We equip a contractor who checks the concrete linings of road tunnels at night, in a closed lane.
He needs a self-driven, four-wheeled survey cart that one person walks with; at each stop it measures the lining's section.

1. Volume and price: 5 a year, at about ¥4 million each with instruments.
2. Size: to ride on a tail lift 1.7 m wide and 1.6 m deep. No higher than 1.65 m, so that the operator sees traffic over it.
3. Mass: 130 kg ready to run, plus 20 kg of the contractor's kit.
4. Travel: 3.5 to 4.5 km/h; ramps of 10%; turning round within 5.5 m. It crosses a 50 mm step under one wheel and straddles objects 80 mm high.
5. Energy: four hours a charge, one of them driving. Overnight charging from 100 V mains. Spent batteries must be replaceable the same day from local trade counters.
6. Measuring: stands level on a 5% gradient with 5% crossfall. On a lining 6 m away, points lie at most 100 mm apart and are true to 3 mm; a section takes at most 3 s. Damaged areas also need scanning all round.
7. Location: the contractor's total station (±2 mm) follows a 360 degree prism with a 5/8-11 socket, and may jump to a second one in view. Heading is needed within 0.2 degrees.
8. Abuse: 1,000 N from a kerb on one front wheel; 400 N of pull and 72 N m of twist on the handle; 700 N on any foot control; 300 N on a stop button; 300 N on the laptop's support.
9. Safety: one stop halts all powered motion until reset. The cart holds itself on the ramp. With flat batteries one person can still move it, and it holds when let go. Laser class 2.
10. Environment: dripping water, concrete dust, 0 to 40 °C.
11. Maker: a general machine and fabrication shop, with the usual suppliers for castings, mouldings, printing, extrusions, sheet, coatings and electronics.

**Design reasoning**

## What the ramp and the shift ask

I size for 170 kg laden, or 1,668 N. A 10% ramp takes 167 N and rolling at 3% another 50 N: 217 N. A 350 W, 3,000 rpm motor gives 1.11 N m; through 45:1 at 80% that is 40 N m, or 250 N at a 160 mm tyre radius. Speed is 3,000 / 45 × π × 0.32 m = 67 m/min, 4.0 km/h.

Driving takes 20 A for one hour. I allow 8 A for laptop and instruments over four hours: 52 Ah in all. Two 12 V, 80 Ah batteries in series are then discharged by 65%.

## Main choices

| Question | Taken | Weighed | Why it loses |
|---|---|---|---|
| Travel | One driven rear axle, steered front | Two driven wheels and castors | Second motor, brake and controller, against the price |
| Standing still | Three screw jacks | Stay on the tyres | 1 mm of squash on one side, over a 760 mm track, moves a point 6 m away by 8 mm |
| Scanning | Point rangefinder on two driven axes | Complete 3D scanner | Would take most of the price |
| Heading | One prism, sighted at both ends of a slide | Two fixed prisms | The total station may jump between them |
| Energy | Lead truck batteries | Lithium pack | Lighter, but dearer and not on every trade counter |

The last choice costs the mass target: the batteries alone weigh 50 kg.

## A welded ladder with an adjustable upper half

Two rails of 40 × 40 × 3 tube carry everything. At 3 g, with the load spread over the wheelbase, each sees 1,668 × 3 × 0.9 / 8 / 2 = 281 N m, about 80 MPa at the middle post's holes. Above the lower deck I use slotted profile, so that the integrator can move brackets. Batteries lie low in the cage and slide out to the left.

## Keeping four wheels down

A rigid front axle would lift a wheel at a step. This one rocks 5 degrees each way on a 12 mm pin, which allows 760 × sin 5° = 66 mm between the front wheels. A kerb's 1,000 N twists the axle by 380 N m; acetal pads 200 mm either side of the pin take that as a couple of 950 N. With the push itself, the worse pad sees up to 1,450 N. The stub axle sees 1,000 × 66 / 1,706 mm³ = 39 MPa at its socket.

The inner wheel locks at 35 degrees. The crossbeam's tip then sweeps a circle of 4.8 m.

The handle's column stands 155 mm left of the middle, which leaves 81 mm between it and the front jack's handwheel. A 400 N pull, 532 mm above the column's foot, gives 179 MPa in the 34 × 1.5 tube. A box stay behind the front beam passes this moment to the front cross member.

## Three feet

On the worst slope a jack must reach 70 mm beyond the tyres' plane. The front one reaches 120 mm and the side ones 145 mm. Half the laden weight on an M16 × 2 thread needs about 1.3 N m, or 25 N at the 52 mm crank, plus the swivel foot's friction. The thread's 2.5 degree lead lies well below its friction angle, so it locks itself. The price is winding: a side foot parks 92 mm up, 46 turns from a flat road.

## A brake that opens only while held

The motor's spring brake gives 4 × 45 / 0.16 = 1,125 N at the tyres. A pedal opens it by Bowden cable, and a lever at the left grip pulls the pedal down, so one person can push and steer. Nothing latches; a spring of 15 to 37 N lifts the pedal again.

The brake acts through a differential, so one rear wheel that slips frees the other. Two rubber chocks therefore ride on a ledge at the left rear post, one inverted on the other, in a strap with a second loop round the post, which keeps it on the cart while they are in use. Their faces rise 50 mm in 120: to climb them, the two lower wheels need 2 × 417 × 50 / 120 = 348 N, against the ramp's 167.

## Two axes from one cartridge

Pan and spin share housing, spindle, two 6204 bearings, encoder, 3:1 belt and gear motor. One set of jigs serves both. The motor's 1.5 N m becomes about 4 N m at the joint. Head and disc have roughly 0.12 kg m² about the pan axis, so 200 degrees a second is reached in about 0.1 s, leaving out the motor's rotor. At stall, 2 N m on a 12.7 mm pulley radius pulls the belt with 157 N; a bearer with two 608 bearings keeps this off the gearbox.

At 200 degrees a second and 250 readings a second, points lie 0.8 degrees apart. With the head panned to 90 degrees the beam sweeps a section 450 mm behind the crossbeam, clear of the tower. Panning through 180 degrees covers the surroundings, though tower and beam shade part of them.

## One prism, two sights

A stepper and a 2 mm belt carry the prism along a miniature rail. It gives 25 N at 400 mm/s for a carriage of about 1 kg. The home switch and the parked end lie 1,297 mm apart.

## Power, stop and leads

A stop drops one contactor, which cuts all four motors, and closes the brake. Only the reset button picks the relay up again. The drive and control electronics sit in gasketed boxes without vents: 20 W through 0.17 m² at 10 W/m²K is 12 K of rise. The rangefinder's lead passes a slip ring; the pan leads only twist, in a 13.5 mm bore. The scanner unplugs at five couplings on the upper deck.

## Making five a year

Casting patterns or moulds would be spread over five carts, so every piece made here starts from stock.

| Pieces | Material | Process, and what it asks |
|---|---|---|
| Rails, cross members | 6063-T6 tube | Sawn, welded; the rails are drilled afterwards, so shrinkage doesn't shift their holes |
| Front axle | 6061-T6 bar, angle, plate | Welded, then reamed in line for the kingpins |
| Decks, shelf, tower plate | 6061-T6, 8 to 12 mm | Laser-cut with windows, drilled and tapped |
| Posts, masts, crossbeam | 6063-T6 slotted profile | Sawn, ends tapped or reamed |
| Knuckles, column, pedal | S355 | Turned, cut or bent; welded, zinc-plated; the closed column drains through a 4 mm hole at its foot |
| Kingpins, rods | C45 | Turned or threaded, zinc-plated |
| Hubs, cartridge housings | 6061-T6 | Turned and bored |
| Scanner spindles | 303 stainless | Turned, drilled through |
| Jack nuts and guides | C360 brass | Turned; runs on steel rod |
| Trays, covers | 5052-H32, mostly 1.5 mm | Laser-cut, bent; box corners welded |
| Pedal guides, rubbing pads | Acetal | Cut, drilled; slides dry |

Transaxle, wheels, chocks, bearings, motors, encoders, rangefinder, prism and laptop are bought.

## Assembly and service

Frame, lower deck and posts come first, then front axle, column, transaxle and jacks. Drive box and inverter follow, then the upper deck. Tower, scanner drives and crossbeam are built aside. Batteries go in last and come out first. A ring plate comes off each scanner drive to pass its belt.

## Check against the brief

| Target | Verdict |
|---|---|
| Price | Not costed: quotes and shop hours must be added up before release; served by stock batteries, one transaxle, the shared cartridge and no moulds |
| Size | Met: 1.52 m wide against 1.7, 1.41 long against 1.6, 1.46 high against 1.65 |
| 130 kg | Missed: about 150 kg (fixed parts 115, axle 6.5, wheels 13.5, column 2.5, jacks 5, scanner 6.5, carriage 1). Lithium batteries would save the 20 kg; I ask the buyer whether he takes the weight, or keeps a spare lithium pack instead of relying on the trade counter |
| 20 kg of kit | Tray provided; to be tested |
| Speed, turning | Met: 4.0 km/h, between 3.5 and 4.5; 4.8 m against 5.5 |
| 10% ramp | 250 N against 217; to be tested |
| Step | The axle gives 66 mm, but a front wheel's climb needs 417 N × 116 / 110 = 440 N against 250 rated; the motor's short peak of 50 A gives 250 × 50 / 20 = 625 N; to be tested, on wet concrete too |
| Straddling | Met: 101 mm under the gear case against 80, once the front jack's foot is wound up from the 46 mm at which it is drawn |
| Four hours, overnight charge | 52 of 80 Ah; 52 / 8 A = 6.5 h plus the tail; to be tested |
| Battery replacement | Met: standard truck size |
| Level on 5% | Met: 120 mm of reach against 70 |
| Point spacing, time | Met: 84 mm against 100, 1.8 s against 3 |
| 3 mm | Rangefinder 1.5 mm; the whole chain to be tested |
| All-round scan | Missed from one station, as tower and beam shade part; a second station would fill the gap, and I ask the buyer whether he takes the extra stop |
| Heading | 4 / 1,297 = 0.18 degrees with both sighting errors opposed, which leaves 0.5 mm for the slide and the prism. A 360 degree prism alone can be out by more, so its error must be mapped by bearing and corrected; then to be tested |
| Kerb | Stub axle 39 MPa; the welded axle, and the steering stops at full lock, to be tested |
| Handle pull | Column 179 MPa; to be tested, as the frame's flex may move the grips 7 mm |
| Handle twist | 158 MPa on the column's flats; the steering stops at full lock, to be tested |
| Foot control | To be tested at the plate's edge |
| Stop button | 90 MPa in the panel's neck, but up to 178 beside the lower button's hole, where 5052-H32 may yield at 160: the panel must become 4 mm thick, which gives 100; then to be tested |
| Laptop support | Met: 57 MPa in the shelf's front strip, and about 62 at a gusset's tip with the load on one corner, against a yield of 240 |
| Stop and reset | The circuit cuts all four motors until reset; how far the unbraked scanner axes run on is to be tested |
| Holding on the ramp | 1,125 N against 167, but through a differential, so both rear wheels need grip; to be tested. Two wheel chocks ride on the cart, for whenever it is left standing on a ramp: 348 N against 167, with their grip on wet concrete to be tested |
| Moving it dead | Takes 50 N on the flat and 217 up the ramp, plus the geared motor's drag, which is to be tested; let go, the brake closes by its spring and holds as above |
| Laser | Met: class 2 |
| Water, dust, heat | The laptop stands in the open, where an ordinary one would miss this; a rugged one to IP53, sealed against drips and dust, is taken, though it is dearer. The caps of its two sockets in use stand open for the leads: to be tested, like the rest |

## Open points

The model that follows doesn't show this yet:

- The buyer's answer on weight: it holds up the release, as battery tray and charger depend on it.
- His answer on a second station for all-round scans.
- The 4 mm stop panel.
- The costing, and the map of the prism's error.

design.py (build123d, millimetres) builds the pieces and their assembly, and ends with product, the parts list, where each made piece names the folder of its shop programs. Its other words: bodies: what moves as one, the first standing still; joins: how the copies of a body hold; joints: a tree, each at 0 in the pose drawn; stops: copies that meet at the end of a range; loops: pins that close a linkage; couples: gears, screws, belts and cables; rolls: how it runs on the floor; springs: their two ends; cables: drawn only; order: each copy with the way it comes from, and how far; show: about six seconds of the product at work; along: threaded on before the wire is fixed; carries: the load of its use; yearly: how many are made in a year; spec: the ratings, loads, sizes and flows of such a product; drives: what moves each axis; tools: tool points with their payload. Part 1 of 5:

FILE: design.py
"""Tunnel survey cart: a steered, driven four-wheel cart with three levelling jacks, a two-axis laser scanner and a travelling prism."""
import math
from contextlib import contextmanager
from functools import cache

from build123d import *

# The origin lies on the floor under the front axle; the handle is at the front, toward -y.

# ---- Wheels
TRACK, WHEELBASE = 760, 900
TYRE_D, TYRE_W, TREAD_BLOCKS, TREAD_DEPTH = 320, 90, 32, 5
AXLE_Z = TYRE_D / 2
RIM_D, RIM_FLANGE_D, RIM_W, RIM_WEB, RIM_PCD = 152, 180, 60, 4, 84  # 6 inch rim
HUB_D, HUB_L, HUB_FLANGE_D, HUB_FLANGE_T = 58, 56, 104, 12
HUB_WEB_Z = 28  # from the hub's inner end to the face that takes the rim
HUB_X = TRACK / 2 - RIM_WEB / 2 - HUB_WEB_Z
REAR_BOSS_D, RIM_SPIGOT_L = 40, 6  # a rear hub has no bearings, and steps down beside its flange
BEARING_BORE, BEARING_D, BEARING_W = 20, 47, 14  # ball bearing 6204
BEARING_SEAT_D, BEARING_SHOULDER_D, SPACER_D, AXLE_WASHER_T = 46.98, 41, 26, 5
AXLE_THREAD = 12  # on stub axles and half shafts
SHAFT_D, SHAFT_END_L, KEY_W, KEY_L, KEYWAY_TO = 25, 23, 6, 40, 12.8  # DIN 6885 key

# ---- Chassis
TUBE, TUBE_WALL, TUBE_R, ACCESS_D = 40, 3, 1, 16
RAIL_X, RAIL_Z, REAR_Y = 250, 320, 1160
CHASSIS_TOP, CHASSIS_BOTTOM = RAIL_Z + TUBE / 2, RAIL_Z - TUBE / 2
PLATE_T = 8
EDGE_BREAK = 0.3  # at 45 degrees, on the plates, covers and rims that are too large to tumble
FRONT_BEAM_W, FRONT_BEAM_H, FRONT_BEAM_Y = 620, 85, -32  # y of its rear face
FRONT_SCREW_X = (250, 295)
RAIL_FRONT_Y = FRONT_BEAM_Y + PLATE_T
CROSS_Y, CROSS_WALL = (47, 640, 1090), 2  # the wall of the two rear members
STAY_W, STAY_WALL = 80, 4  # the box that backs the head tube
HANGER_T, HANGER_TOP_W, HANGER_FOOT_W, HANGER_TOP_PITCH, PAD_PITCH = 20, 160, 100, 110, 72
HANGER_SCREWS = [(s * RAIL_X, WHEELBASE + k * HANGER_TOP_PITCH / 2) for s in (-1, 1) for k in (-1, 1)]
HANGER_SLEEVE, HANGER_ACCESS_D = (8.5, ACCESS_D - 0.2, TUBE - TUBE_WALL), 18
PAD_Z, PAD_T = AXLE_Z + 24, 12  # the transaxle's mounting pads
TUBE_END_X, DRIVE_MOTOR_AT, DRIVE_MOTOR_END, BRAKE_END = 300, (-95, 62), 175, 215
BRAKE_LEVER_L = 55

# ---- Front axle and steering
BEAM_D, BEAM_H, BEAM_FRONT_Y, PIVOT_Z = 40, 30, -22.5, 255
BEAM_BOTTOM = PIVOT_Z - BEAM_H / 2
PIVOT_D, PIVOT_BUSH_D, PIVOT_HANGER_T, PIVOT_HANGER_W, PIVOT_SCREW_X = 12, 18, 6, 60, 15
ROCK, BUMPER_H = 5, 7
RUB_X, RUB_W, RUB_SPAN, RUB_T, RUB_FLOOR, RUB_PITCH = 200, 40, (-12, 23), 9, 3, 20  # pads that take a kerb's blow off the pivot, faced to 0.5 of play at fitting
AXLE_GUIDE_H, AXLE_GUIDE_FOOT = 60, 12
LEG_X, LEG_W, LEG_H, LEG_FOOT, LEG_Z = 286, 44, 135, 50, 128
BRACE_H, STRUT_X, STRUT_W = 20, 65, 16
KINGPIN_X, KINGPIN_D, KINGPIN_BUSH_D, BUSH_FLANGE = 294, 16, 22, 3
KINGPIN_FLAT, KINGPIN_FLAT_W = 6.5, 8  # for its set screw
PLAY = 0.05  # off a pin that runs in a bronze bush
BARREL, BARREL_L = 32, 97
BARREL_BOSS_D, BARREL_BOSS_H, SOCKET_X = 40, 40, 14  # the stub sits in a socket, with land for a 5 mm fillet all round: 40 MPa at 3 g
BARREL_Z = BEAM_BOTTOM - BUSH_FLANGE - BARREL_L
NIPPLE_Z = 189
ARM_Z, ARM_L, ARM_ANGLE, ARM_R, PITMAN_L = 206, 140, 21, 13, 112  # Ackermann arms: 35 degrees inner, 26 outer
LOCK, LOCK_POST_D, LOCK_POST_L = 35, 20, 36
BALL_W, EYE_D, ROD_END_L, ROD_GRIP, ROD_THREAD_L = 14, 10.1, 43, 15, 26  # female rod end M10, DIN ISO 12240-4 K
COLUMN_X, COLUMN_D, COLUMN_WALL, COLUMN_BEND_Z, COLUMN_R, COLUMN_LEAN = -155, 34, 1.5, 770, 100, 50
HEAD_TUBE_D, HEAD_TUBE_FLAT, HEAD_TUBE_Z, HEAD_TUBE_L = 40, 18.5, 217, 174
COLUMN_Y = FRONT_BEAM_Y - PLATE_T - HEAD_TUBE_FLAT
STEERER_D, STEERER_BUSH_D, STEERER_FLANGE, STEERER_FLATS, STEERER_PLUG_L = 25, 30, 2.5, 16, 30
STEERER_PLAY, STEERER_WASHER = 0.1, (8.4, 32, 4)  # the play is before plating
COLLAR_Z = HEAD_TUBE_Z + HEAD_TUBE_L + STEERER_FLANGE
COLUMN_Z, COLUMN_REACH, COLUMN_OVER = 400, 133, 24  # foot of the tube; from its bend to the handlebar; beyond the handlebar
BAR_D, BAR_WALL, BAR_HOLE_D, BAR_L, GRIP_D, GRIP_L = 22.2, 1.5, 22.4, 404, 31, 118
CAP_H, CAP_ROOF, CAP_BORE, TOGGLE_HOLE_D = 10, 3, 18, 6.2
CAP_SCREW_DOWN, DRAIN_D = 5, 4  # from the column's end; the hole at its foot
TIE_Z, LEAD_D, SHEATH_D = (610, 735), 3, 5  # cable ties on the column's straight, and the two leads and the Bowden sheath that they hold

# ---- Jacks
JACK_BOX, JACK_WALL, JACK_BOX_L, JACK_OUT, JACK_CAP_T = 80, 5, 100, 70, 3
JACK_PLATE, JACK_PLATE_T, JACK_NOTCH = 92, 5, 10  # closes a side bracket and is welded all round to the rail; the lower deck stays so far clear of it
JACK_X = RAIL_X + TUBE / 2 + JACK_PLATE_T
JACK_D, JACK_PITCH = 16, 2
JACK_NUT_D, JACK_NUT_L, JACK_FLANGE_D, JACK_FLANGE_T, JACK_SPIGOT_D, JACK_PCD = 34, 46, 54, 6, 24, 44
WHEEL_D, WHEEL_RIM_T, WHEEL_HUB_D, WHEEL_H, CRANK_R = 130, 14, 32, 42, 52
CRANK_ROOM = 90  # radius kept free for the hand round a side jack
FOOT_D, FOOT_H, FOOT_GRIP = 56, 52, 20
# name, root of the bracket, the way it points, length of the rod, height of the rod's top, angle of the crank
JACKS = (("front", (0, FRONT_BEAM_Y - PLATE_T, 295), (0, -1, 0), 520, 598, 200),
         ("left", (-JACK_X, CROSS_Y[1], RAIL_Z), (-1, 0, 0), 570, 694, 20),
         ("right", (JACK_X, CROSS_Y[1], RAIL_Z), (1, 0, 0), 570, 694, 20))

# ---- Brake release: the cart rolls free only while the pedal is held down, by a foot or by the lever at the left grip. Nothing latches it
PEDAL_X, PEDAL_STEM, PEDAL_FOOT_Z, PEDAL_Z, PEDAL_TILT, PEDAL_SIZE, PEDAL_T = 135, 12, 158, 432, 35, (76, 96), 3
PEDAL_SEAT_Z, PEDAL_TRAVEL, PEDAL_SCREW_X, PEDAL_ANCHOR_Y = 410, 15, 21, 29
PEDAL_PIN_HOLE = 3.97  # tight on a 4 mm dowel
PEDAL_PIN_Z, PEDAL_WAY_D = CHASSIS_BOTTOM - PLATE_T - 2, 20  # its stop pin; its way through deck and cross member
PEDAL_SQUARE = PEDAL_STEM + 0.3  # in its seat and guides
PEDAL_SLEEVE, SEAT_D, SEAT_SPIGOT_D = (10, 2), 30, 20
PEDAL_BLOCK, WIRE_HOLE_D, PEDAL_WIRE_Y = (60, 30, 20), 3, -34  # under the upper guide; for the Bowden wires' nipples
WIRE_D, BRAKE_WIRE_Z = 1.6, 205  # the brake's wire leaves the stem clear of the drag link's sweep
FERRULE_SEAT_D, FERRULE_IN, SHEATH_R = 6, 4, 36  # a sheath's ferrule bears on the floor of its seat in a guide; the brake sheath's bend under the deck
RELEASE_X, RELEASE_PIVOT, RELEASE_ARM, RELEASE_SWING, RELEASE_LEAN = -76, 26, 29, 30, 35  # the lever lies behind the grip, and draws 15 of wire
SPRING_D, SPRING_WIRE, SPRING_COILS, SPRING_FREE = 26, 1.8, 5, 44  # 15 N at rest, 37 N at full stroke
SPRING_Z = CHASSIS_TOP + 2 * PLATE_T + PEDAL_BLOCK[2]
SPRING_FITTED = PEDAL_SEAT_Z - SPRING_Z

# ---- Cage and tower: light 40 x 40 profile, 1.4 kg a metre, with 8 mm slots and an M8 core
PROFILE, PROFILE_R, SLOT, SLOT_LIP, SLOT_INSIDE, CORE_D, CORE_TAP = 40, 4, 8.2, 4.5, 21, 6.8, 24
PROFILE_WALL, PROFILE_WEB, LIP_W, CORE_BOSS_D = 1.6, 2, 2.5, 14
BRACKET, BRACKET_W, BRACKET_T, BRACKET_HOLE = 40, 28, 5, 24
DECK_W, DECK_FRONT_Y, WINDOW_R = 540, -30, 15
DECK_Z = CHASSIS_TOP + PLATE_T
CAGE_H, POST_Y = 340, (0, 550, 1140)
CAGE_TOP = DECK_Z + CAGE_H
UPPER_Z = CAGE_TOP + PLATE_T
POSTS = [(s * RAIL_X, y) for s in (-1, 1) for y in POST_Y]
# corner brackets of the cage: the post, and the way the bracket points from it
LOW_BRACKETS = [((s * RAIL_X, POST_Y[k]), way) for s in (-1, 1) for k, way in ((0, (-s, 0)), (0, (0, 1)), (1, (0, -1)), (2, (0, -1)))]
HIGH_BRACKETS = [((s * RAIL_X, POST_Y[2]), (0, -1)) for s in (-1, 1)]
SPACER_OD, TOWER_GAP, TOWER_T, TOWER_W, TOWER_SPAN = 24, 14, 12, 500, (130, 470)
TOWER_Z = UPPER_Z + TOWER_GAP + TOWER_T
TOWER_SCREWS = [(s * 233, y) for s in (-1, 1) for y in (150, 450)]
TOWER_X, SHELF_POST_Y, MAST_Y = 190, 330, 420
SHELF_Z, SHELF_T, SHELF_W, SHELF_SPAN = 1033, 8, 530, (-130, 395)
SHELF_TOP = SHELF_Z + SHELF_T
GUSSET_L, GUSSET_H, GUSSET_T, GUSSET_TAB, GUSSET_SCREWS, GUSSET_SCREW_DOWN = 250, 116, 12, 12, (30, 160), 104
# lightening windows, as (x0, x1, y0, y1)
BATTERY_WINDOWS = [(-190, 190, 122, 268), (-190, 190, 304, 450)]
PAYLOAD_WINDOWS = [(*sorted((s * x0, s * x1)), 990, y) for s in (-1, 1) for x0, x1, y in ((8, 142, 1140), (158, 228, 1140), (158, 252, 1066))]  # the three ribs between them carry the tray
LOWER_WINDOWS = [(-185, 185, -12, 23), (-185, 100, -12, 80), (-228, 100, 24, 80), (174, 228, 33, 80), *BATTERY_WINDOWS, (220, 252, 122, 268), (220, 252, 304, 450), (-252, -220, 172, 268), (-252, -220, 304, 408),
                 (-225, 225, 492, 566), (-242, 242, 590, 750), (-234, 22, 774, 965), (48, 182, 774, 965), (203, 235, 774, 965), (-252, 22, 866, 934), (203, 252, 866, 934), *PAYLOAD_WINDOWS]
UPPER_WINDOWS = [(-215, 215, 70, 535), (10, 215, 0, 110), (-215, -122, 0, 34), (-222, 222, 565, 808), (-230, 230, 856, 1136)]
TOWER_WINDOWS = [(-160, 160, 241, 406), (-86, 126, 300, 441), (-160, -112, 300, 441), (-210, 210, 152, 218)]
SHELF_WINDOWS = [(-130, 114, -100, 95), (-170, 170, 115, 375), (-245, -212, -100, 375), (212, 245, -100, 375)]
SCAN_WINDOWS = [(-48, 48, 636, 796), (-165, 165, 464, 598), (-185, -82, 618, 800), (82, 185, 618, 800), (-185, 105, 846, 884), (-105, 105, 824, 884)]
LAPTOP, LAPTOP_AT, LID_H, LID_LEAN = (374, 255, 20), (-8, 0), 258, 12
PAD_X, PAD_THICK = 150, 2  # hook-and-loop pads under the laptop
MODEM_Y, MODEM_PITCH = 328, 90
STOP_AT, STOP_Z, STOP_W, STOP_FOOT = (-TOWER_X, 255), (42, 78), 112, 40
STOP_T, STOP_R, STOP_STRUT, STOP_STRUT_Z = 3, 4, (14, 3), 102  # the strut props the panel against the post
STOP_SCREWS = [(STOP_AT[0] + s * 12, STOP_AT[1] + 26) for s in (-1, 1)]
STOP_BAR, BAR_CAP_L = 24, 12  # the bar behind each button, and the caps on its ends
RESET_X, RESET_D = 32, 12  # the reset button beside the lower stop button
TILT_AT, TILT_PITCH = (-58, 20), 96
HOLDER_Z, HOLDER_H, HOLDER_L, HOLDER_T, HOLDER_SCREWS = 405, 62, 110, 12, (14, 48)
CHOCK, CHOCK_TOE, CHOCK_Z, CHOCK_STRAP = (120, 70, 55), 5, 420, (25, 2)  # length, width and height; thickness of its toe; height of the ledge; the strap's width and thickness

# ---- Supply and boxes
BATTERY, BATTERY_Y, TERMINAL_AT = (410, 176, 232), (198, 374), (172, 58)  # JIS E41 case
MINUS_POST_D, PLUS_POST_D, POST_TAPER, POST_Z = 17.9, 19.5, 1 / 9, (6, 24)  # JIS D 5301 taper posts T2, at their foot; foot and top over the lid
SHEET_T, TRAY_LIP = 1.5, 24
BATTERY_TOP = DECK_Z + SHEET_T + BATTERY[2]
BATTERY_MID = sum(BATTERY_Y) / 2
HOLD_ROD_Y, HOLD_W, HOLD_T = (98, 474), 26, 6  # the bar lies between the cell plugs
CHARGER, CHARGER_PITCH, CHARGER_AT, CHARGER_DROP = (260, 150, 60), 280, (-110, 832), 40  # it hangs under the upper deck, its inlet over 500 from the nearest cell plug
SUPPLY, SUPPLY_AT, SUPPLY_PITCH = (130, 76, 60), (-112, 48), 146
BREAKER, BREAKER_Z, BREAKER_SCREWS = (40, 156, 76), 386, (14, 62)
TERMINAL_H, EARTH_AT, LUG_T = 28, (60, 977), 1  # terminal clamps over the battery's top; the frame's earth screw
CLIP_D, CLIP_T, CLIP_REACH = 7.4, 1, 12  # cable clips
LOWER_CLIPS, UPPER_CLIPS = [(-220, 160), (-220, 420)], [(222, 730), (222, 300)]  # for the steering leads and the mains lead
CHARGER_CLIPS = [(150, POST_Y[1])]
INVERTER, INVERTER_AT, INVERTER_PITCH = (200, 110, 168), (115, 875), 130
DRIP_COVER, DRIP_SCREWS = (-15, 255, 840, 965), [(-5, 848), (245, 848), (245, 955)]  # roofs the inverter
PAYLOAD_TRAY, PAYLOAD_Y, PAYLOAD_SCREW_AT = (400, 174, 30), 1073, (150, 62)  # behind the inverter, over the rear cross member
STRAP_SLOT, STRAP_X, STRAP_Z = (32, 5), 75, 18  # in its long walls, for 25 mm lashing straps
BOX, BOX_PILLAR, BOX_PILLAR_AT = (260, 220), 60, (117, 92)
CORNER_GAP, LID_OVER, LID_LIP = 0.3, 4.5, 9  # open corners for the weld; the lid's skirt sheds drips
GASKET_T, GASKET_SQUEEZE, GASKET_IN, GASKET_OUT = 3, 1, 6, 1.5  # it reaches so far inside and outside the walls
DRIVE_BOX_AT, CONTROL_BOX_AT = (0, 670), (20, 325)
BOX_PORT_X, BOX_PORT_Z, PORT_D = (-48, 48), 34, 32
CONTROLLER, CONTROLLER_AT = (130, 84, 40), (-20, 22)
CONTACTOR, CONTACTOR_AT = (44, 40, 40), (-8, -55)
FUSE, FUSE_AT = (50, 30, 24), (68, -48)
RELAY, RELAY_AT = (72, 30, 50), (108, 22)  # it lies along y
BOARD, BOARD_R, BOARD_AT, BOARD_Z = (150, 90, 1.6), 3, (-5, 30), 10
BOARD_HOLES = [(x, s * y) for x, y in ((-70, 40), (0, 23), (70, 40)) for s in (-1, 1)]
SOCKETS = {"supply": (-58, 36), "stop loop": (-42, 24), "left wheel": (-42, 36), "right wheel": (-27, 36), "pan encoder": (-10, 36), "spin encoder": (8, 36), "pan motor": (24, 36), "spin motor": (37, 36),
           "rangefinder": (54, 36), "converter": (-56, -36), "stepper": (-25, -36), "home switch": (0, -36), "end switch": (14, -36), "serial": (50, -36)}  # on the board
CONVERTER, CONVERTER_AT = (64, 52, 28), (-48, -54)
SWITCH, SWITCH_AT = (70, 52, 24), (52, -54)
EAR, CLINCH_D = 8, 5.4  # from a small unit's case to the screws in its ears; hole for their clinch nuts

# ---- Scanner: pan and spin share one cartridge, drawn from its mounting face toward its output
SCAN_Z, SCAN_T, SCAN_W, SCAN_REAR_Y = 790, 10, 420, 900
SCAN_TOP = SCAN_Z + SCAN_T
PILLARS, PILLAR_D, PILLAR_TAP = [(s * 130, 830) for s in (-1, 1)], 16, 20
IMU, IMU_AT = (64, 64, 38), (160, 870)
PAN_Y, PAN_BOX, PAN_BOX_WALL, PAN_BOX_OFF, PAN_SCREW_AT = 680, (150, 200, 120), 5, 30, (62, 87)
DOWEL_TIGHT, DOWEL_FREE = 0.03, 0.02  # off the reamer for the hole that holds a dowel, and on that for the hole that slides over it
PAN_DOWEL, FLANGE_DOWEL, FOOT_DOWEL, MAST_DOWEL = (3, 16, 8), (4, 12, 7), (4, 16, 8), (8, 40, 16)  # diameter, length, and how deep it is pressed in
DOWEL_FLOAT = 0.3  # a dowel that only clocks a piece lies in a slot, with so much room each way toward what centres it
PAN_DOWELS, PAN_EAVES = [(s * (PAN_BOX[0] / 2 - 3), s * (PAN_BOX[1] / 2 - 3)) for s in (-1, 1)], 2  # in two corners of the housing
PAN_SLOT_ANGLE = math.degrees(math.atan2(*PAN_DOWELS[1][::-1]))  # from the first dowel to the second
PAN_RANGE, PAN_STOP, PAN_STOP_R = (-2, 182), (6.5, 14, 35), 58  # a lug under the head meets two posts, all of one sleeve
SEAL_T, SEAL_LAP, SEAL_LEAD_Y = 5, 7, 650  # foam over the window under the pan housing
MOUNT_T = 10
PAN_Z = SCAN_TOP + PAN_BOX[2] + MOUNT_T
HOUSING_L, HOUSING_D, HOUSING_FLANGE_D, HOUSING_FLANGE_T, HOUSING_PCD, SPIGOT_D, SPIGOT_L = 48, 58, 84, 8, 72, 54, 3
OUTPUT_Z, OUTPUT_D, OUTPUT_T, OUTPUT_PCD, PILOT_D, PILOT_L = 58, 60, 8, 46, 20, 3
THREAD_END_Z, TAIL_D, TAIL_Z, TAIL_FLAT, TAIL_FLAT_L, SPINDLE_BORE = -14, 18, -69, 8.5, 9, 13.5  # the bore passes an M8 plug beside two leads
COUPLING_D, COUPLING_L = 9.6, 64  # moulded M8 plug and socket, IEC 61076-2-104
COUPLING_X, COUPLING_Y, DISC_COUPLING = {"pan encoder": -60, "spin motor": -30, "spin encoder": 0, "rangefinder": 30, "pan motor": 60}, 550, (-94, -19)  # their clips
ROTOR_D, ROTOR_SLEEVE = 9, (8.5, 14, 8)
ENCODER_D, ENCODER_L, ENCODER_COLLAR, ENCODER_LEG, ENCODER_EAR = 50, 14, 6, 8, 35
STANDOFF_L, MOTOR_PLATE_T, MOTOR_PLATE_W = 60, 3, 82
RING_STANDOFFS, MOTOR_STANDOFFS = ([(x, s * 32) for x in row for s in (-1, 1)] for row in ((-32,), (62, 106)))
TAKE_UP = 3.5  # the motor plate slides so far each way: in to slip the belt on, out to tighten it
MOTOR_FACE_Z = -MOUNT_T - STANDOFF_L - MOTOR_PLATE_T
MOTOR_D, MOTOR_L, MOTOR_PCD, MOTOR_BOSS_D, MOTOR_PLAY, RING_PCD = 36, 110.5, 28, 22, 0.2, 35
LEAD_HOLE_D, CABLE_BUSH = 19, (14, 44, 5)  # in the ring plate; bore, flange and thickness of its bush
# The board holds a stalled motor to 1.36 A: 2 N m at the gearbox, 6 at the joint and 160 N in the belt, which bears 270; the motor's pulley bears 3.3 N m
BELT_PITCH, BELT_W, BELT_TEETH, BIG_TEETH, SMALL_TEETH, BELT_C = 5, 15, 70, 48, 16, 91.43  # HTD 5M
BELT_FORM = {2: (0.254, 0.75), 5: (0.572, 2.16)}  # by pitch: from a pulley's tips to the pitch line, and the depth of its grooves
PULLEY_Z, PULLEY_HUB_L, PULLEY_FLANGE, PULLEY_FACE = -69.2, 8, 1.5, 17
PULLEY_TOP = PULLEY_Z + PULLEY_HUB_L + 2 * PULLEY_FLANGE + PULLEY_FACE
MOTOR_SHAFT_D, MOTOR_SHAFT_L, MOTOR_SHAFT_FLAT, SMALL_HUB_D, BIG_HUB_D = 8, 20, 7, 17, 38
BEARER_UP, BEARER_D, BEARER_T, BEARER_HUB_D, BEARER_LIP = 30, 56, 6, 28, 2  # over the motor's pulley: its two bearings take the belt's pull off the gearbox
BEARER_POSTS, BEARER_Z = [polar(23, angle) for angle in (-105, 0, 105)], MOTOR_FACE_Z + MOTOR_PLATE_T + BEARER_UP
SMALL_BEARING_D, SMALL_BEARING_W, JOURNAL_IN = 22, 7, 11  # ball bearing 608; so deep the journal is pressed into the pulley
HEAD_Z = PAN_Z + OUTPUT_Z
HEAD_W, HEAD_SPAN, HEAD_TOP, SPIN_Z, HEAD_SCREW_Y, COVER_SCREW_Z = 90, (-70, 117), 1220, 1087, 28, (1025, 1160)
FOOT_DOWEL_Y = 38
SIGHT_X, SIGHT_Z, PANE_T, PANE_LAP = (40, 82), ((1120, 1145), (1155, 1190)), 2, 6  # two sight windows in each head cover
COVER_OVER, ROOF_GAP, ROOF_SKIRT = 8, 1, 12  # a cover's edge beyond its screws; the roof's skirt laps covers and walls all round
BACK_RIM, BACK_FLOOR, BACK_POCKET_R = 16, 2, 8  # the pocket in the head's back wall
DISC_D, DISC_T, DISC_RIM, DISC_HUB_R, SPOKE_W = 380, 5, 38, 84, 64
LASER, LASER_FEET, LASER_SCREW_AT, LASER_CAP_X = (150, 80, 45), 10, (62, 30), 20

# ---- Crossbeam and prism slide
CROSSBEAM_L, CROSSBEAM_Z = 1500, 1258
CROSSBEAM_TOP = CROSSBEAM_Z + PROFILE
GUIDE_L, GUIDE_W, GUIDE_H, GUIDE_PITCH, RUNNER_L, RUNNER_H, RUNNER_PITCH = 1420, 15, 10, 40, 58.8, 16, 25  # miniature rail, size 15
RUNNER_X = 655
CARRIAGE_SPAN, CARRIAGE_SIDE, CARRIAGE_T = (-44, 72), (-35, 45), 8
CARRIAGE_Z = CROSSBEAM_TOP + RUNNER_H
PRISM_X, PRISM_FOOT_D, PRISM_FOOT_H, PRISM_PCD = -8, 70, 14, 56
STUD_D, STUD_PITCH, STUD_L, STUD_RELIEF = 15.875, 2.309, 16, (12.6, 4)  # 5/8-11 UNC survey stud
LEVEL_X, TAB_SCREW_X, TAB_T = 50, (-39, -29), 3
STOP_BLOCK, END_PLATE_T, END_PLATE_H = (22, 30, 15), 6, 54
DRAW_X, DRAW_Y, DRAW_TEETH, DRAW_PITCH, DRAW_BACK, DRAW_LAND = 728, 33.5, 20, 2, 6.74, 6.11  # GT2 belt behind the beam
CLAMP, CLAMP_SCREW_AT, JAW_T = (40, 20, 20), (13, 6.5), 4
DRAW_Z = CARRIAGE_Z - CLAMP[2] - DRAW_BACK
ANGLE_T, ANGLE_R, ANGLE_BACK = 3, 4, 53  # brackets for stepper and idler; the carriage passes 5 clear of them
STEPPER_PITCH, SENSOR_X, SENSOR_Z = 31, (42, 76), 1318  # NEMA 17 face; sensors from the stepper's axis
SENSOR_EAR = 18
SENSOR_GAP = 1  # to the carriage: half the range of these shielded switches, which may sit flush in metal; set by their threads

PITCH = {3: 0.5, 4: 0.7, 5: 0.8, 6: 1, 8: 1.25, 10: 1.5, 12: 1.75, 16: 2}
CLEAR = {3: 3.4, 4: 4.5, 5: 5.5, 6: 6.6, 8: 9, 10: 11}
TAP_DRILL = {3: 2.5, 4: 3.3, 5: 4.2, 6: 5, 8: 6.8, 10: 8.5, 12: 10.2, 16: 14}
UP, DOWN, RIGHT, LEFT, BACK, FRONT = (0, 0, 1), (0, 0, -1), (1, 0, 0), (-1, 0, 0), (0, 1, 0), (0, -1, 0)
ON = (Align.CENTER, Align.CENTER, Align.MIN)
UNDER = (Align.CENTER, Align.CENTER, Align.MAX)
CUT = Mode.SUBTRACT


# ======================================================================== features
def at(x, y, z, up=UP, along=None):
    """A place whose z axis points to up and whose x axis points along."""
    along = along or (BACK if abs(up[0]) > 0.9 else RIGHT)
    return Location(Plane((x, y, z), x_dir=along, z_dir=up))


def polar(r, angle):
    return r * math.cos(math.radians(angle)), r * math.sin(math.radians(angle))


def circle_of(pcd, count=4, start=45):
    return [polar(pcd / 2, start + k * 360 / count) for k in range(count)]


def corners(x, y, about=(0, 0)):
    return [(about[0] + a * x, about[1] + b * y) for a in (-1, 1) for b in (-1, 1)]


def pair(x, about=(0, 0)):
    return [(about[0] - x, about[1]), (about[0] + x, about[1])]


def level(points, z, up=UP):
    return [at(x, y, z, up) for x, y in points]


def block(x0, x1, y0, y1, z0, z1, mode=Mode.ADD):
    with Locations(((x0 + x1) / 2, (y0 + y1) / 2, (z0 + z1) / 2)):
        Box(abs(x1 - x0), abs(y1 - y0), abs(z1 - z0), mode=mode)


def boss(places, d, height):
    with Locations(*places):
        Cylinder(d / 2, height, align=ON)


def drill(places, d, depth):
    with Locations(*places):
        Cylinder(d / 2, depth, align=UNDER, mode=CUT)


def tap_blind(places, d, depth):
    """A blind thread, with the tap drill three pitches deeper and its point."""
    core, deep = TAP_DRILL[d], depth + 3 * PITCH[d]
    drill(places, d, depth)
    drill(places, core, deep)
    with Locations(*[p * at(0, 0, -deep, DOWN) for p in places]):
        Cone(core / 2, 0, 0.3 * core, align=ON, mode=CUT)


def ream_blind(places, d, depth, beyond=2):
    """A blind dowel hole, with its drill so much deeper and the drill's point."""
    core, deep = round(d - 0.2, 1), depth + beyond
    drill(places, d, depth)
    drill(places, core, deep)
    with Locations(*[p * at(0, 0, -deep, DOWN) for p in places]):
        Cone(core / 2, 0, 0.3 * core, align=ON, mode=CUT)


def tight(dowel):
    return dowel[0] - DOWEL_TIGHT


def sliding(dowel):
    return dowel[0] + DOWEL_FREE


def dowel_slot(dowel, point, angle, z, depth):
    """From the height z upward. It fits the dowel across, and lets it float along the angle."""
    with BuildSketch(Plane.XY.offset(z)) as slot:
        with Locations(point):
            SlotCenterToCenter(2 * DOWEL_FLOAT, sliding(dowel), rotation=angle)
    extrude(slot.sketch, depth, dir=UP, mode=CUT)


def outline(points, plane=Plane.XY, radius=0):
    with BuildSketch(plane) as sketch:
        with BuildLine():
            Polyline(*points, close=True)
        make_face()
        if radius:
            fillet(sketch.vertices(), radius)
    return sketch.sketch


def slab(x0, x1, y0, y1, radius, plane=Plane.XY):
    return outline([(x0, y0), (x1, y0), (x1, y1), (x0, y1)], plane, radius)


def turned(*points, mode=Mode.ADD):
    """Revolves a section given as (diameter, z)."""
    revolve(outline([(d / 2, z) for d, z in points], Plane.XZ), Axis.Z, mode=mode)


def windows(rectangles, thickness, radius=WINDOW_R):
    for rectangle in rectangles:
        extrude(slab(*rectangle, radius), thickness, dir=UP, mode=CUT)


def hexagon(across, z=0):
    with BuildSketch(Plane.XY.offset(z)) as sketch:
        RegularPolygon(across / 2, 6, major_radius=False)
    return sketch.sketch


def tube_section(w, h, wall):
    with BuildSketch() as sketch:
        RectangleRounded(w, h, TUBE_R)
        Rectangle(w - 2 * wall, h - 2 * wall, mode=CUT)
    return sketch.sketch


def cut_tube(d, wall, length):
    with BuildPart() as tube:
        with BuildSketch():
            Circle(d / 2)
            Circle(d / 2 - wall, mode=CUT)
        extrude(amount=length)
    return tube.part


def folded(x0, x1, y0, y1, t, r, left=0, right=0):
    """Sheet on z = 0 whose ends at x0 and x1 are bent up to the outside heights left and right."""
    with BuildSketch(Plane.XZ.offset(-y1)) as section:
        for inset, mode in ((0, Mode.ADD), (t, CUT)):
            a, b = x0 + inset if left else x0 - 50, x1 - inset if right else x1 + 50
            with Locations(((a + b) / 2, inset)):
                RectangleRounded(b - a, 600, r + t - inset, align=(Align.CENTER, Align.MIN), mode=mode)
        with Locations(((x0 + x1) / 2, 0)):
            halves = [Rectangle((x1 - x0) / 2, high or t, align=(side, Align.MIN), mode=Mode.PRIVATE) for high, side in ((left, Align.MAX), (right, Align.MIN))]
        add(halves[0] + halves[1], mode=Mode.INTERSECT)
    extrude(section.sketch, y1 - y0, dir=FRONT)


def folded_pan(length, w, height):
    """Sheet on z = 0 with four walls bent up, which meet edge to edge at the corners."""
    t = SHEET_T
    for turn, (across, along) in ((0, (length, w)), (90, (w, length))):
        with BuildPart(mode=Mode.PRIVATE) as walls:
            folded(-across / 2, across / 2, 2 * t - along / 2, along / 2 - 2 * t, t, t, height, height)
            for s in (-1, 1):
                block(s * (across / 2 - t), s * across / 2, t + CORNER_GAP - along / 2, along / 2 - t - CORNER_GAP, 2 * t, height)
        add(walls.part.rotate(Axis.Z, turn))


def bracket_screw(post, way):
    """Where a corner bracket's foot is screwed to the plate."""
    return tuple(p + w * (PROFILE / 2 + BRACKET_HOLE) for p, w in zip(post, way))


def ears(size, about=(0, 0)):
    return pair(size[0] / 2 + EAR, about)


# ---- Steering geometry, seen from above
def arm_end(side, turn=0):
    x, y = polar(ARM_L, 90 + side * ARM_ANGLE + turn)
    return side * KINGPIN_X + x, y


def pitman_end(turn=0):
    x, y = polar(PITMAN_L, 90 + turn)
    return COLUMN_X + x, COLUMN_Y + y


TIE_ROD_L = math.dist(arm_end(-1), arm_end(1))
DRAG_LINK_L = math.dist(pitman_end(), arm_end(1))


def swing(pivot, radius, point, link):
    """The angle from +y of an arm about pivot whose end lies link away from point."""
    span, toward = math.dist(pivot, point), math.atan2(point[1] - pivot[1], point[0] - pivot[0])
    opening = math.acos((radius ** 2 + span ** 2 - link ** 2) / (2 * radius * span))
    return (math.degrees(toward + math.copysign(opening, point[0] - pivot[0])) - 90 + 180) % 360 - 180


OUTER_LOCK = ARM_ANGLE - swing((KINGPIN_X, 0), ARM_L, arm_end(-1, -LOCK), TIE_ROD_L)
STEER = [round(swing((COLUMN_X, COLUMN_Y), PITMAN_L, arm_end(1, turn), DRAG_LINK_L), 2) for turn in (-OUTER_LOCK, LOCK)]
# the right arm about its kingpin: its root on the barrel, and the two points where its flanks leave the eye
ARM_EYE, ARM_COPE = polar(ARM_L, 90 + ARM_ANGLE), [polar(BARREL / 2, angle) for angle in (135, 90, 45)]
ARM_FLANKS = [((s * ARM_R, ARM_COPE[0][1]), tuple(e + s * v for e, v in zip(ARM_EYE, polar(ARM_R, ARM_ANGLE)))) for s in (-1, 1)]


def lock_post(side):
    """Where the post stands that the inner wheel's arm meets at full lock."""
    root, tip = (Vector(*p).rotate(Axis.Z, LOCK) for p in ARM_FLANKS[0])
    along = (tip - root).normalized()
    centre = root + along * 25 + along.rotate(Axis.Z, 90) * LOCK_POST_D / 2
    return side * (KINGPIN_X + centre.X), centre.Y


# the column's upper straight, at the handlebar
LEAN = (0, -math.sin(math.radians(COLUMN_LEAN)), math.cos(math.radians(COLUMN_LEAN)))
BEND_END = Vector(0, -COLUMN_R * (1 - LEAN[2]), COLUMN_BEND_Z - COLUMN_Z - COLUMN_R * LEAN[1])
BAR_AT = Vector(COLUMN_X, COLUMN_Y, COLUMN_Z) + BEND_END + Vector(LEAN) * COLUMN_REACH


# ======================================================================== chassis
def make_side_rail():
    length = REAR_Y - RAIL_FRONT_Y
    with BuildPart() as rail:  # z runs rearward, y downward
        extrude(tube_section(TUBE, TUBE, TUBE_WALL), length)
        # the posts' screws and the hangers' sleeves bear inside the tube, and go in through the opposite wall
        for side, stations in ((-1, POST_Y), (1, [WHEELBASE + s * HANGER_TOP_PITCH / 2 for s in (-1, 1)])):
            drill([at(0, side * TUBE / 2, y - RAIL_FRONT_Y, (0, side, 0)) for y in stations], CLEAR[8], TUBE_WALL)
            drill([at(0, -side * TUBE / 2, y - RAIL_FRONT_Y, (0, -side, 0)) for y in stations], ACCESS_D, TUBE_WALL)
    return rail.part


def make_cross_member(wall=CROSS_WALL):
    half = RAIL_X - TUBE / 2
    with BuildPart() as member:  # z runs to the right, y upward
        extrude(tube_section(TUBE, TUBE, wall), half, both=True)
        drill([at(0, -TUBE / 2, 0, FRONT)], 4.5, wall)  # weld vent
    return member.part


def make_front_cross_member():
    with BuildPart() as member:
        add(make_cross_member(TUBE_WALL))
        drill([at(0, TUBE / 2, PEDAL_X, BACK)], PEDAL_WAY_D, TUBE)
        for side, d in ((1, CLEAR[5]), (-1, PEDAL_SLEEVE[0] + 0.2)):  # the sleeves go in from below
            drill([at(0, side * TUBE / 2, PEDAL_X + s * PEDAL_SCREW_X, (0, side, 0)) for s in (-1, 1)], d, TUBE_WALL)
    return member.part


def make_column_stay():
    with BuildPart() as stay:  # takes the handle's moment from the head tube into the front cross member; z runs rearward, y downward
        length = CROSS_Y[0] - TUBE / 2 - FRONT_BEAM_Y
        extrude(tube_section(STAY_W, TUBE, STAY_WALL), length)
        drill([at(0, TUBE / 2, length / 2, BACK)], 4.5, STAY_WALL)  # weld vent
    return stay.part


def make_rail_end_plate():
    with BuildPart() as plate:  # about the rail's middle
        extrude(slab(-TUBE / 2 - 5, FRONT_BEAM_W / 2 - RAIL_X, -TUBE / 2, TUBE / 2, 2), PLATE_T)
        drill(level([(x - RAIL_X, 0) for x in FRONT_SCREW_X], PLATE_T), 8, PLATE_T)
    return plate.part


def make_front_beam():
    with BuildPart() as beam:  # about the height of the rails' middle
        extrude(slab(-FRONT_BEAM_W / 2, FRONT_BEAM_W / 2, TUBE / 2 - FRONT_BEAM_H, TUBE / 2, 3), PLATE_T)
        drill(level([(s * x, 0) for s in (-1, 1) for x in FRONT_SCREW_X], PLATE_T), CLEAR[8], PLATE_T)
    return beam.part


def make_pivot_hanger():
    with BuildPart() as hanger:  # about the pivot
        extrude(slab(-PIVOT_HANGER_W / 2, PIVOT_HANGER_W / 2, -18, CHASSIS_TOP - 8 - PIVOT_Z, 8), PIVOT_HANGER_T)
        drill([at(0, 0, PIVOT_HANGER_T)], PIVOT_D + 0.2, PIVOT_HANGER_T)
        drill(level(pair(PIVOT_SCREW_X), PIVOT_HANGER_T), 5, PIVOT_HANGER_T)
    return hanger.part


def make_axle_guide():
    with BuildPart() as guide:  # hangs from the front cross member; x runs rearward, y upward
        extrude(outline([(0, 0), (0, -AXLE_GUIDE_H), (AXLE_GUIDE_FOOT, -AXLE_GUIDE_H), (TUBE, 0)]), PLATE_T)
    return guide.part


def make_axle_hanger():
    height = CHASSIS_BOTTOM - PAD_Z
    with BuildPart() as hanger:  # stands on the transaxle's pad, y upward
        half = [(HANGER_FOOT_W / 2, 0), (HANGER_FOOT_W / 2, 20), (HANGER_TOP_W / 2, height - 20), (HANGER_TOP_W / 2, height)]
        extrude(outline(half + [(-x, y) for x, y in half[::-1]]), HANGER_T)
        extrude(outline([(-21, 14), (21, 14), (47, height - 14), (-47, height - 14)], radius=10), HANGER_T, mode=CUT)
        tap_blind([at(s * PAD_PITCH / 2, 0, HANGER_T / 2, FRONT) for s in (-1, 1)], 10, 22)
        tap_blind([at(s * HANGER_TOP_PITCH / 2, height, HANGER_T / 2, BACK) for s in (-1, 1)], 8, 22)
    return hanger.part


def make_hanger_sleeve():
    return sleeve(*HANGER_SLEEVE)  # spreads the screw's load on the rail's wall, and brings its head up through the deck


# ======================================================================== front axle and steering
BEAM_REAR_Y = BEAM_FRONT_Y + BEAM_D
# the rubbing pads' places on both faces of the beam, about the pivot
RUB_SEATS = [at(s * RUB_X, y, 0, way, along) for s in (-1, 1) for y, way, along in ((BEAM_FRONT_Y, FRONT, RIGHT), (BEAM_REAR_Y, BACK, LEFT))]


def make_axle_beam():
    middle = BEAM_FRONT_Y + BEAM_D / 2
    with BuildPart() as beam:  # about the pivot
        with Locations((0, middle, 0)):
            Box(FRONT_BEAM_W, BEAM_D, BEAM_H)
        drill([at(0, BEAM_FRONT_Y, 0, FRONT)], PIVOT_BUSH_D, BEAM_D)
        drill(level(pair(KINGPIN_X), BEAM_H / 2), KINGPIN_D, BEAM_H)
        drill([at(x, BEAM_REAR_Y, 0, BACK) for x, _ in pair(KINGPIN_X)], 6, BEAM_REAR_Y)  # set screws
        drill(level([lock_post(s) for s in (-1, 1)], BEAM_H / 2), 10, BEAM_H)
        tap_blind([seat * Pos(*p) for seat in RUB_SEATS for p in pair(RUB_PITCH / 2)], 5, 10)
    return beam.part


def make_rubbing_pad():
    with BuildPart() as pad:
        block(-RUB_W / 2, RUB_W / 2, *RUB_SPAN, 0, RUB_T)
        with Locations(*level(pair(RUB_PITCH / 2), RUB_T)):
            CounterBoreHole(CLEAR[5] / 2, 5, RUB_T - RUB_FLOOR)
    return pad.part


def axle_leg(side):
    with BuildPart() as leg:  # an angle, about the outer corner of its foot
        section = [(0, 0), (LEG_FOOT, 0), (LEG_FOOT, PLATE_T), (PLATE_T, PLATE_T), (PLATE_T, LEG_H), (0, LEG_H)]
        extrude(outline(section, Plane.YZ), LEG_W / 2, both=True)
        drill([at(side * (KINGPIN_X - LEG_X), PLATE_T - BEAM_FRONT_Y, PLATE_T)], KINGPIN_D, PLATE_T)
    return leg.part


def make_left_axle_leg():
    return axle_leg(-1)


def make_right_axle_leg():
    return axle_leg(1)


def make_axle_brace():
    half = LEG_X - LEG_W / 2
    with BuildPart() as brace:  # the lower bar with its two struts, about the wheels' axis
        with BuildSketch() as shape:
            Rectangle(2 * half, BRACE_H)
            with Locations(*pair(STRUT_X, (0, -16))):
                Rectangle(STRUT_W, LEG_Z + LEG_H - AXLE_Z + 16, align=(Align.CENTER, Align.MIN))
            fillet([v for v in shape.vertices() if abs(v.X) < half - 1 and abs(v.Y - BRACE_H / 2) < 0.1], 4)
        extrude(amount=PLATE_T)
    return brace.part


def make_pivot_pin():
    length, d = CROSS_Y[0] - TUBE / 2 - FRONT_BEAM_Y - 0.5, PIVOT_D - PLAY
    with BuildPart() as pin:
        turned((0, -5), (41, -5), (42, -4.5), (42, 0), (d, 0), (d, length - 1), (d - 2, length), (0, length))
        drill(level(pair(PIVOT_SCREW_X), 0), CLEAR[5], 5)
    return pin.part


def make_kingpin():
    low, top, d = LEG_Z - PIVOT_Z, BEAM_H / 2, KINGPIN_D - PLAY
    with BuildPart() as pin:  # about its flat; it keeps its full size through the beam
        turned((0, low), (d - 2, low), (d, low + 1), (d, top - 1), (d - 2, top), (0, top))
        block(-d, d, KINGPIN_FLAT, d, -KINGPIN_FLAT_W / 2, KINGPIN_FLAT_W / 2, CUT)
    return pin.part


def make_knuckle_barrel():
    d, wide, high = BARREL, BARREL_BOSS_D, BARREL_BOSS_H
    with BuildPart() as barrel:  # x runs toward the wheel
        turned((0, 0), (wide - 1, 0), (wide, 0.5), (wide, high), (d, high + (wide - d) / 2), (d, BARREL_L - 0.5), (d - 1, BARREL_L), (0, BARREL_L))
        drill([at(wide / 2, 0, AXLE_Z - BARREL_Z, RIGHT)], SPACER_D, wide / 2 - SOCKET_X)
        drill([at(0, 0, BARREL_L)], KINGPIN_BUSH_D, BARREL_L)
        drill([at(-d / 2, 0, NIPPLE_Z - BARREL_Z, LEFT)], 6, d / 2)
    return barrel.part


def shaft_end(root):
    """A wheel's seat and its M12 end, as (diameter, z) from the shoulder at root."""
    end = root + HUB_L - 0.5
    return [(BEARING_BORE, root), (BEARING_BORE, end - 0.5), (BEARING_BORE - 1, end),
            (AXLE_THREAD, end), (AXLE_THREAD, end + SHAFT_END_L - 1.2), (AXLE_THREAD - 2.4, end + SHAFT_END_L), (0, end + SHAFT_END_L)]


def make_stub_axle():
    root, d = HUB_X - KINGPIN_X - SOCKET_X, SPACER_D - 0.1
    with BuildPart() as stub:
        turned((0, 0), (d - 1, 0), (d, 0.5), (d, root), *shaft_end(root))  # a 6204 asks for a shoulder of 25.6
    return stub.part


def make_knuckle_arm():
    (root_in, tip_in), (root_out, tip_out) = ARM_FLANKS
    with BuildPart() as arm:  # about the kingpin
        with BuildSketch():
            with BuildLine():
                Polyline(tip_in, root_in, ARM_COPE[0])
                ThreePointArc(*ARM_COPE)
                Polyline(ARM_COPE[2], root_out, tip_out)
                ThreePointArc(tip_out, polar(ARM_L + ARM_R, 90 + ARM_ANGLE), tip_in)
            make_face()
        extrude(amount=PLATE_T)
        drill([at(*ARM_EYE, PLATE_T)], EYE_D, PLATE_T)
    return arm.part


def make_pitman_arm():
    with BuildPart() as arm:
        with BuildSketch():
            with BuildLine():
                ThreePointArc((-19, 0), (0, -19), (19, 0))
                Line((19, 0), (ARM_R, PITMAN_L))
                ThreePointArc((ARM_R, PITMAN_L), (0, PITMAN_L + ARM_R), (-ARM_R, PITMAN_L))
                Line((-ARM_R, PITMAN_L), (-19, 0))
            make_face()
        extrude(amount=PLATE_T)
        with BuildSketch():  # two flats carry the steering torque
            Circle(STEERER_D / 2 + 0.1)
            Rectangle(STEERER_FLATS + 0.2, 30, mode=Mode.INTERSECT)
        extrude(amount=PLATE_T, mode=CUT)
        drill([at(0, PITMAN_L, PLATE_T)], EYE_D, PLATE_T)
    return arm.part


def link_rod(centres):
    half = round(centres / 2 - ROD_END_L + ROD_GRIP)
    with BuildPart() as rod:  # M10 at both ends
        turned((0, -half), (8, -half), (10, 1 - half), (10, half - 1), (8, half), (0, half))
    return rod.part


def make_tie_rod():
    return link_rod(TIE_ROD_L)


def make_drag_link():
    return link_rod(DRAG_LINK_L)


def make_head_tube():
    d, seat, length = HEAD_TUBE_D, STEERER_BUSH_D, HEAD_TUBE_L
    with BuildPart() as tube:  # one bore, reamed after welding, seats both bushes
        turned((seat + 1, 0), (d - 1, 0), (d, 0.5), (d, length - 0.5), (d - 1, length), (seat + 1, length), (seat, length - 0.5), (seat, 0.5))
        block(-d, d, HEAD_TUBE_FLAT, d, 0, length, CUT)  # lies on the front beam
    return tube.part


def make_steerer():
    low, shoulder, collar, top = ARM_Z + 0.5 - COLUMN_Z, ARM_Z + PLATE_T - COLUMN_Z, COLLAR_Z - COLUMN_Z, STEERER_PLUG_L
    d, plug = STEERER_D - STEERER_PLAY, COLUMN_D - 2 * COLUMN_WALL - 0.2
    with BuildPart() as steerer:  # about the foot of the column's tube
        turned((0, low), (d - 2, low), (d, low + 1), (d, collar),
               (COLUMN_D + 3, collar), (COLUMN_D + 3, 0), (plug, 0), (plug, top - 1), (plug - 2, top), (0, top))
        for s in (-1, 1):
            block(s * STEERER_FLATS / 2, s * 20, -20, 20, low, shoulder, CUT)
        tap_blind([at(0, 0, low, DOWN)], 8, 18)
    return steerer.part


def make_steerer_washer():
    return sleeve(*STEERER_WASHER)


CAP_SCREW_AT = BEND_END + Vector(LEAN) * (COLUMN_REACH + COLUMN_OVER - CAP_SCREW_DOWN) - Vector(COLUMN_D / 2, 0, 0)
DRAIN_AT = Vector(-COLUMN_D / 2, 0, STEERER_PLUG_L + DRAIN_D / 2)

def make_column():
    rise = COLUMN_BEND_Z - COLUMN_Z
    with BuildPart() as column:
        with BuildLine() as path:
            Line((0, 0, 0), (0, 0, rise))
            TangentArc((0, 0, rise), BEND_END, tangent=UP)
            Line(BEND_END, BEND_END + Vector(LEAN) * (COLUMN_REACH + COLUMN_OVER))
        with BuildSketch():
            Circle(COLUMN_D / 2)
            Circle(COLUMN_D / 2 - COLUMN_WALL, mode=CUT)
        sweep(path=path.wire())
        drill([at(*(BEND_END + Vector(LEAN) * COLUMN_REACH + Vector(COLUMN_D / 2, 0, 0)), RIGHT)], BAR_HOLE_D, COLUMN_D)
        drill([at(*CAP_SCREW_AT, LEFT)], CLEAR[3], 2 * COLUMN_WALL)
        drill([at(*DRAIN_AT, LEFT)], DRAIN_D, 2 * COLUMN_WALL)  # lets out the plating bath and water
    return column.part


def make_column_cap():
    plug = COLUMN_D - 2 * COLUMN_WALL - 0.3
    with BuildPart() as cap:  # carries the direction switch
        turned((CAP_BORE, -CAP_H), (plug - 1.6, -CAP_H), (plug, 0.8 - CAP_H), (plug, 0), (COLUMN_D, 0), (COLUMN_D, CAP_H - 2), (COLUMN_D - 4, CAP_H),
               (TOGGLE_HOLE_D, CAP_H), (TOGGLE_HOLE_D, CAP_H - CAP_ROOF), (CAP_BORE, CAP_H - CAP_ROOF))
        drill([at(0, COLUMN_D / 2, 3.5, BACK)], 4, COLUMN_D / 2)  # its lead
        drill([at(-COLUMN_D / 2, 0, -CAP_SCREW_DOWN, LEFT)], 3, COLUMN_D / 2)
    return cap.part


def make_handlebar():
    with BuildPart() as bar:
        with BuildSketch():
            Circle(BAR_D / 2)
            Circle(BAR_D / 2 - BAR_WALL, mode=CUT)
        extrude(amount=BAR_L / 2, both=True)
    return bar.part


# ======================================================================== hubs
def hub_blank(boss_d):
    """The outside that front and rear hubs share, from the inner end."""
    d, flange, web, spigot = HUB_D - 0.1, HUB_FLANGE_D, HUB_WEB_Z, HUB_WEB_Z + RIM_SPIGOT_L
    step = [(d, spigot - 1), (d - 2, spigot), (boss_d, spigot)] if boss_d < d else []
    turned((0, 0), (boss_d - 2, 0), (boss_d, 1), (boss_d, web - HUB_FLANGE_T), (flange - 1, web - HUB_FLANGE_T), (flange, web - HUB_FLANGE_T + 0.5), (flange, web - 0.5), (flange - 1, web),
           (d, web), *step, (boss_d, HUB_L - 1), (boss_d - 2, HUB_L), (0, HUB_L))
    drill(level(circle_of(RIM_PCD), web), 8, HUB_FLANGE_T)


def bearing_seats(z0, z1):
    """A 6204 seat at each end, with a shoulder between them."""
    d = BEARING_SEAT_D
    turned((0, z0), (d + 1, z0), (d, z0 + 0.5), (d, z0 + BEARING_W), (BEARING_SHOULDER_D, z0 + BEARING_W), (BEARING_SHOULDER_D, z1 - BEARING_W),
           (d, z1 - BEARING_W), (d, z1 - 0.5), (d + 1, z1), (0, z1), mode=CUT)


def make_front_hub():
    with BuildPart() as hub:
        hub_blank(HUB_D - 0.1)
        bearing_seats(0, HUB_L)
    return hub.part


def make_rear_hub():
    bore = BEARING_BORE
    with BuildPart() as hub:
        hub_blank(REAR_BOSS_D)
        turned((0, 0), (bore + 1, 0), (bore, 0.5), (bore, HUB_L - 0.5), (bore + 1, HUB_L), (0, HUB_L), mode=CUT)
        block(0, KEYWAY_TO, -KEY_W / 2, KEY_W / 2, 0, HUB_L, CUT)
    return hub.part


def sleeve(bore, d, length):
    with BuildPart() as part:
        turned((bore, 0), (d - 0.8, 0), (d, 0.4), (d, length - 0.4), (d - 0.8, length), (bore, length))
    return part.part


def make_hub_spacer():
    return sleeve(BEARING_BORE + 0.2, SPACER_D, HUB_L - 2 * BEARING_W)


def make_axle_washer():
    return sleeve(AXLE_THREAD + 0.5, SPACER_D, AXLE_WASHER_T)


def make_lock_post():
    return sleeve(10.2, LOCK_POST_D, LOCK_POST_L)


# ======================================================================== jacks
def make_jack_bracket():
    with BuildPart() as bracket:  # z runs outward, y upward
        extrude(tube_section(JACK_BOX, JACK_BOX, JACK_WALL), JACK_BOX_L)
        for s in (-1, 1):
            drill([at(0, s * JACK_BOX / 2, JACK_OUT, (0, s, 0))], JACK_SPIGOT_D + 0.2, JACK_WALL)
            drill([at(x, s * JACK_BOX / 2, JACK_OUT, (0, s, 0)) for x in (-JACK_PCD / 2, JACK_PCD / 2)], 5, JACK_WALL)
    return bracket.part


def make_jack_cap():
    with BuildPart() as cap:
        extrude(slab(-JACK_BOX / 2 + 2, JACK_BOX / 2 - 2, -JACK_BOX / 2 + 2, JACK_BOX / 2 - 2, 2), JACK_CAP_T)
    return cap.part


def make_jack_plate():
    with BuildPart() as plate:
        extrude(slab(*(s * JACK_PLATE / 2 for s in (-1, 1, -1, 1)), 4), JACK_PLATE_T)
    return plate.part


def jack_bush(bore):
    with BuildPart() as bush:
        turned((bore, -JACK_WALL), (JACK_SPIGOT_D - 1, -JACK_WALL), (JACK_SPIGOT_D, 0.5 - JACK_WALL), (JACK_SPIGOT_D, 0), (JACK_FLANGE_D, 0), (JACK_FLANGE_D, JACK_FLANGE_T - 0.5),
               (JACK_FLANGE_D - 1, JACK_FLANGE_T), (JACK_NUT_D, JACK_FLANGE_T), (JACK_NUT_D, JACK_NUT_L - 1.5), (JACK_NUT_D - 3, JACK_NUT_L), (bore, JACK_NUT_L))
        drill(level(pair(JACK_PCD / 2), JACK_FLANGE_T), CLEAR[5], JACK_FLANGE_T)
    return bush.part


def make_jack_nut():
    return jack_bush(JACK_D)


def make_jack_guide():
    return jack_bush(JACK_D + 0.3)


def make_handwheel():
    under = WHEEL_H - WHEEL_RIM_T
    with BuildPart() as wheel:  # from the hub's lower end
        turned((JACK_D, 0), (WHEEL_HUB_D - 2, 0), (WHEEL_HUB_D, 1), (WHEEL_HUB_D, under - 6), (WHEEL_HUB_D + 12, under), (WHEEL_D, under), (WHEEL_D, WHEEL_H), (JACK_D, WHEEL_H))
        fillet([e for e in wheel.edges().filter_by(GeomType.CIRCLE) if e.radius > WHEEL_D / 2 - 1], 5)
        drill(level(circle_of(76, 6, 30), WHEEL_H), 25, WHEEL_RIM_T)
        drill([at(CRANK_R, 0, WHEEL_H)], 8, WHEEL_RIM_T)
        drill([at(WHEEL_HUB_D / 2, 0, 11, RIGHT)], 6, WHEEL_HUB_D / 2)  # set screw
    return wheel.part


# ======================================================================== brake release pedal
def make_pedal_stem():
    top, half = PEDAL_Z - PEDAL_FOOT_Z, PEDAL_STEM / 2
    rise = half * math.tan(math.radians(PEDAL_TILT))
    with BuildPart() as stem:  # x runs rearward
        extrude(outline([(-half, 0), (half, 0), (half, top + rise), (-half, top - rise)], Plane.XZ), half, both=True)
        drill([at(half, 0, PEDAL_PIN_Z - PEDAL_FOOT_Z, RIGHT)], PEDAL_PIN_HOLE, PEDAL_STEM)
        drill([at(half, 0, BRAKE_WIRE_Z - PEDAL_FOOT_Z, RIGHT)], WIRE_HOLE_D, PEDAL_STEM)  # the brake's wire
    return stem.part


def make_pedal_plate():
    w, length = PEDAL_SIZE
    with BuildPart() as plate:
        extrude(slab(-w / 2, w / 2, -length / 2, length / 2, 8), PEDAL_T)
        drill(level([(x, y) for x in (-24, 0, 24) for y in (-34, -17, 0, 17, 34) if x or y > 20], PEDAL_T), 8.5, PEDAL_T)
        drill([at(0, PEDAL_WIRE_Y, PEDAL_T)], WIRE_HOLE_D, PEDAL_T)  # the hand lever's wire
    return plate.part


def make_spring_seat():
    low = PEDAL_TRAVEL - SPRING_FITTED
    with BuildPart() as seat:  # its spigot guides the spring and ends the stroke
        turned((0, low), (SEAT_SPIGOT_D - 1, low), (SEAT_SPIGOT_D, low + 0.5), (SEAT_SPIGOT_D, 0), (SEAT_D, 0), (SEAT_D, PEDAL_T - 0.5), (SEAT_D - 1, PEDAL_T), (0, PEDAL_T))
        Box(PEDAL_SQUARE, PEDAL_SQUARE, 2 * SPRING_FITTED, mode=CUT)
    return seat.part


def make_pedal_sleeve():
    return cut_tube(*PEDAL_SLEEVE, TUBE - TUBE_WALL)  # keeps the guides' screws from crushing the cross member


def make_pedal_guide():
    with BuildPart() as guide:  # its seat faces the cross member
        extrude(slab(-30, 30, -18, PEDAL_ANCHOR_Y - 1, 4), PLATE_T)
        extrude(slab(-9, 9, 0, PEDAL_ANCHOR_Y + 9, 4), PLATE_T)
        block(*(s * PEDAL_SQUARE / 2 for s in (-1, 1, -1, 1)), 0, PLATE_T, CUT)
        drill(level(pair(PEDAL_SCREW_X), PLATE_T), CLEAR[5], PLATE_T)
        seat = at(0, PEDAL_ANCHOR_Y, PLATE_T)  # stops the Bowden sheath's ferrule; only the wire passes
        drill([seat], FERRULE_SEAT_D, FERRULE_IN)
        with Locations(seat * at(0, 0, -FERRULE_IN, DOWN)):
            Cone(FERRULE_SEAT_D / 2, 0, 0.3 * FERRULE_SEAT_D, align=ON, mode=CUT)
        drill([seat], WIRE_HOLE_D, PLATE_T)
    return guide.part
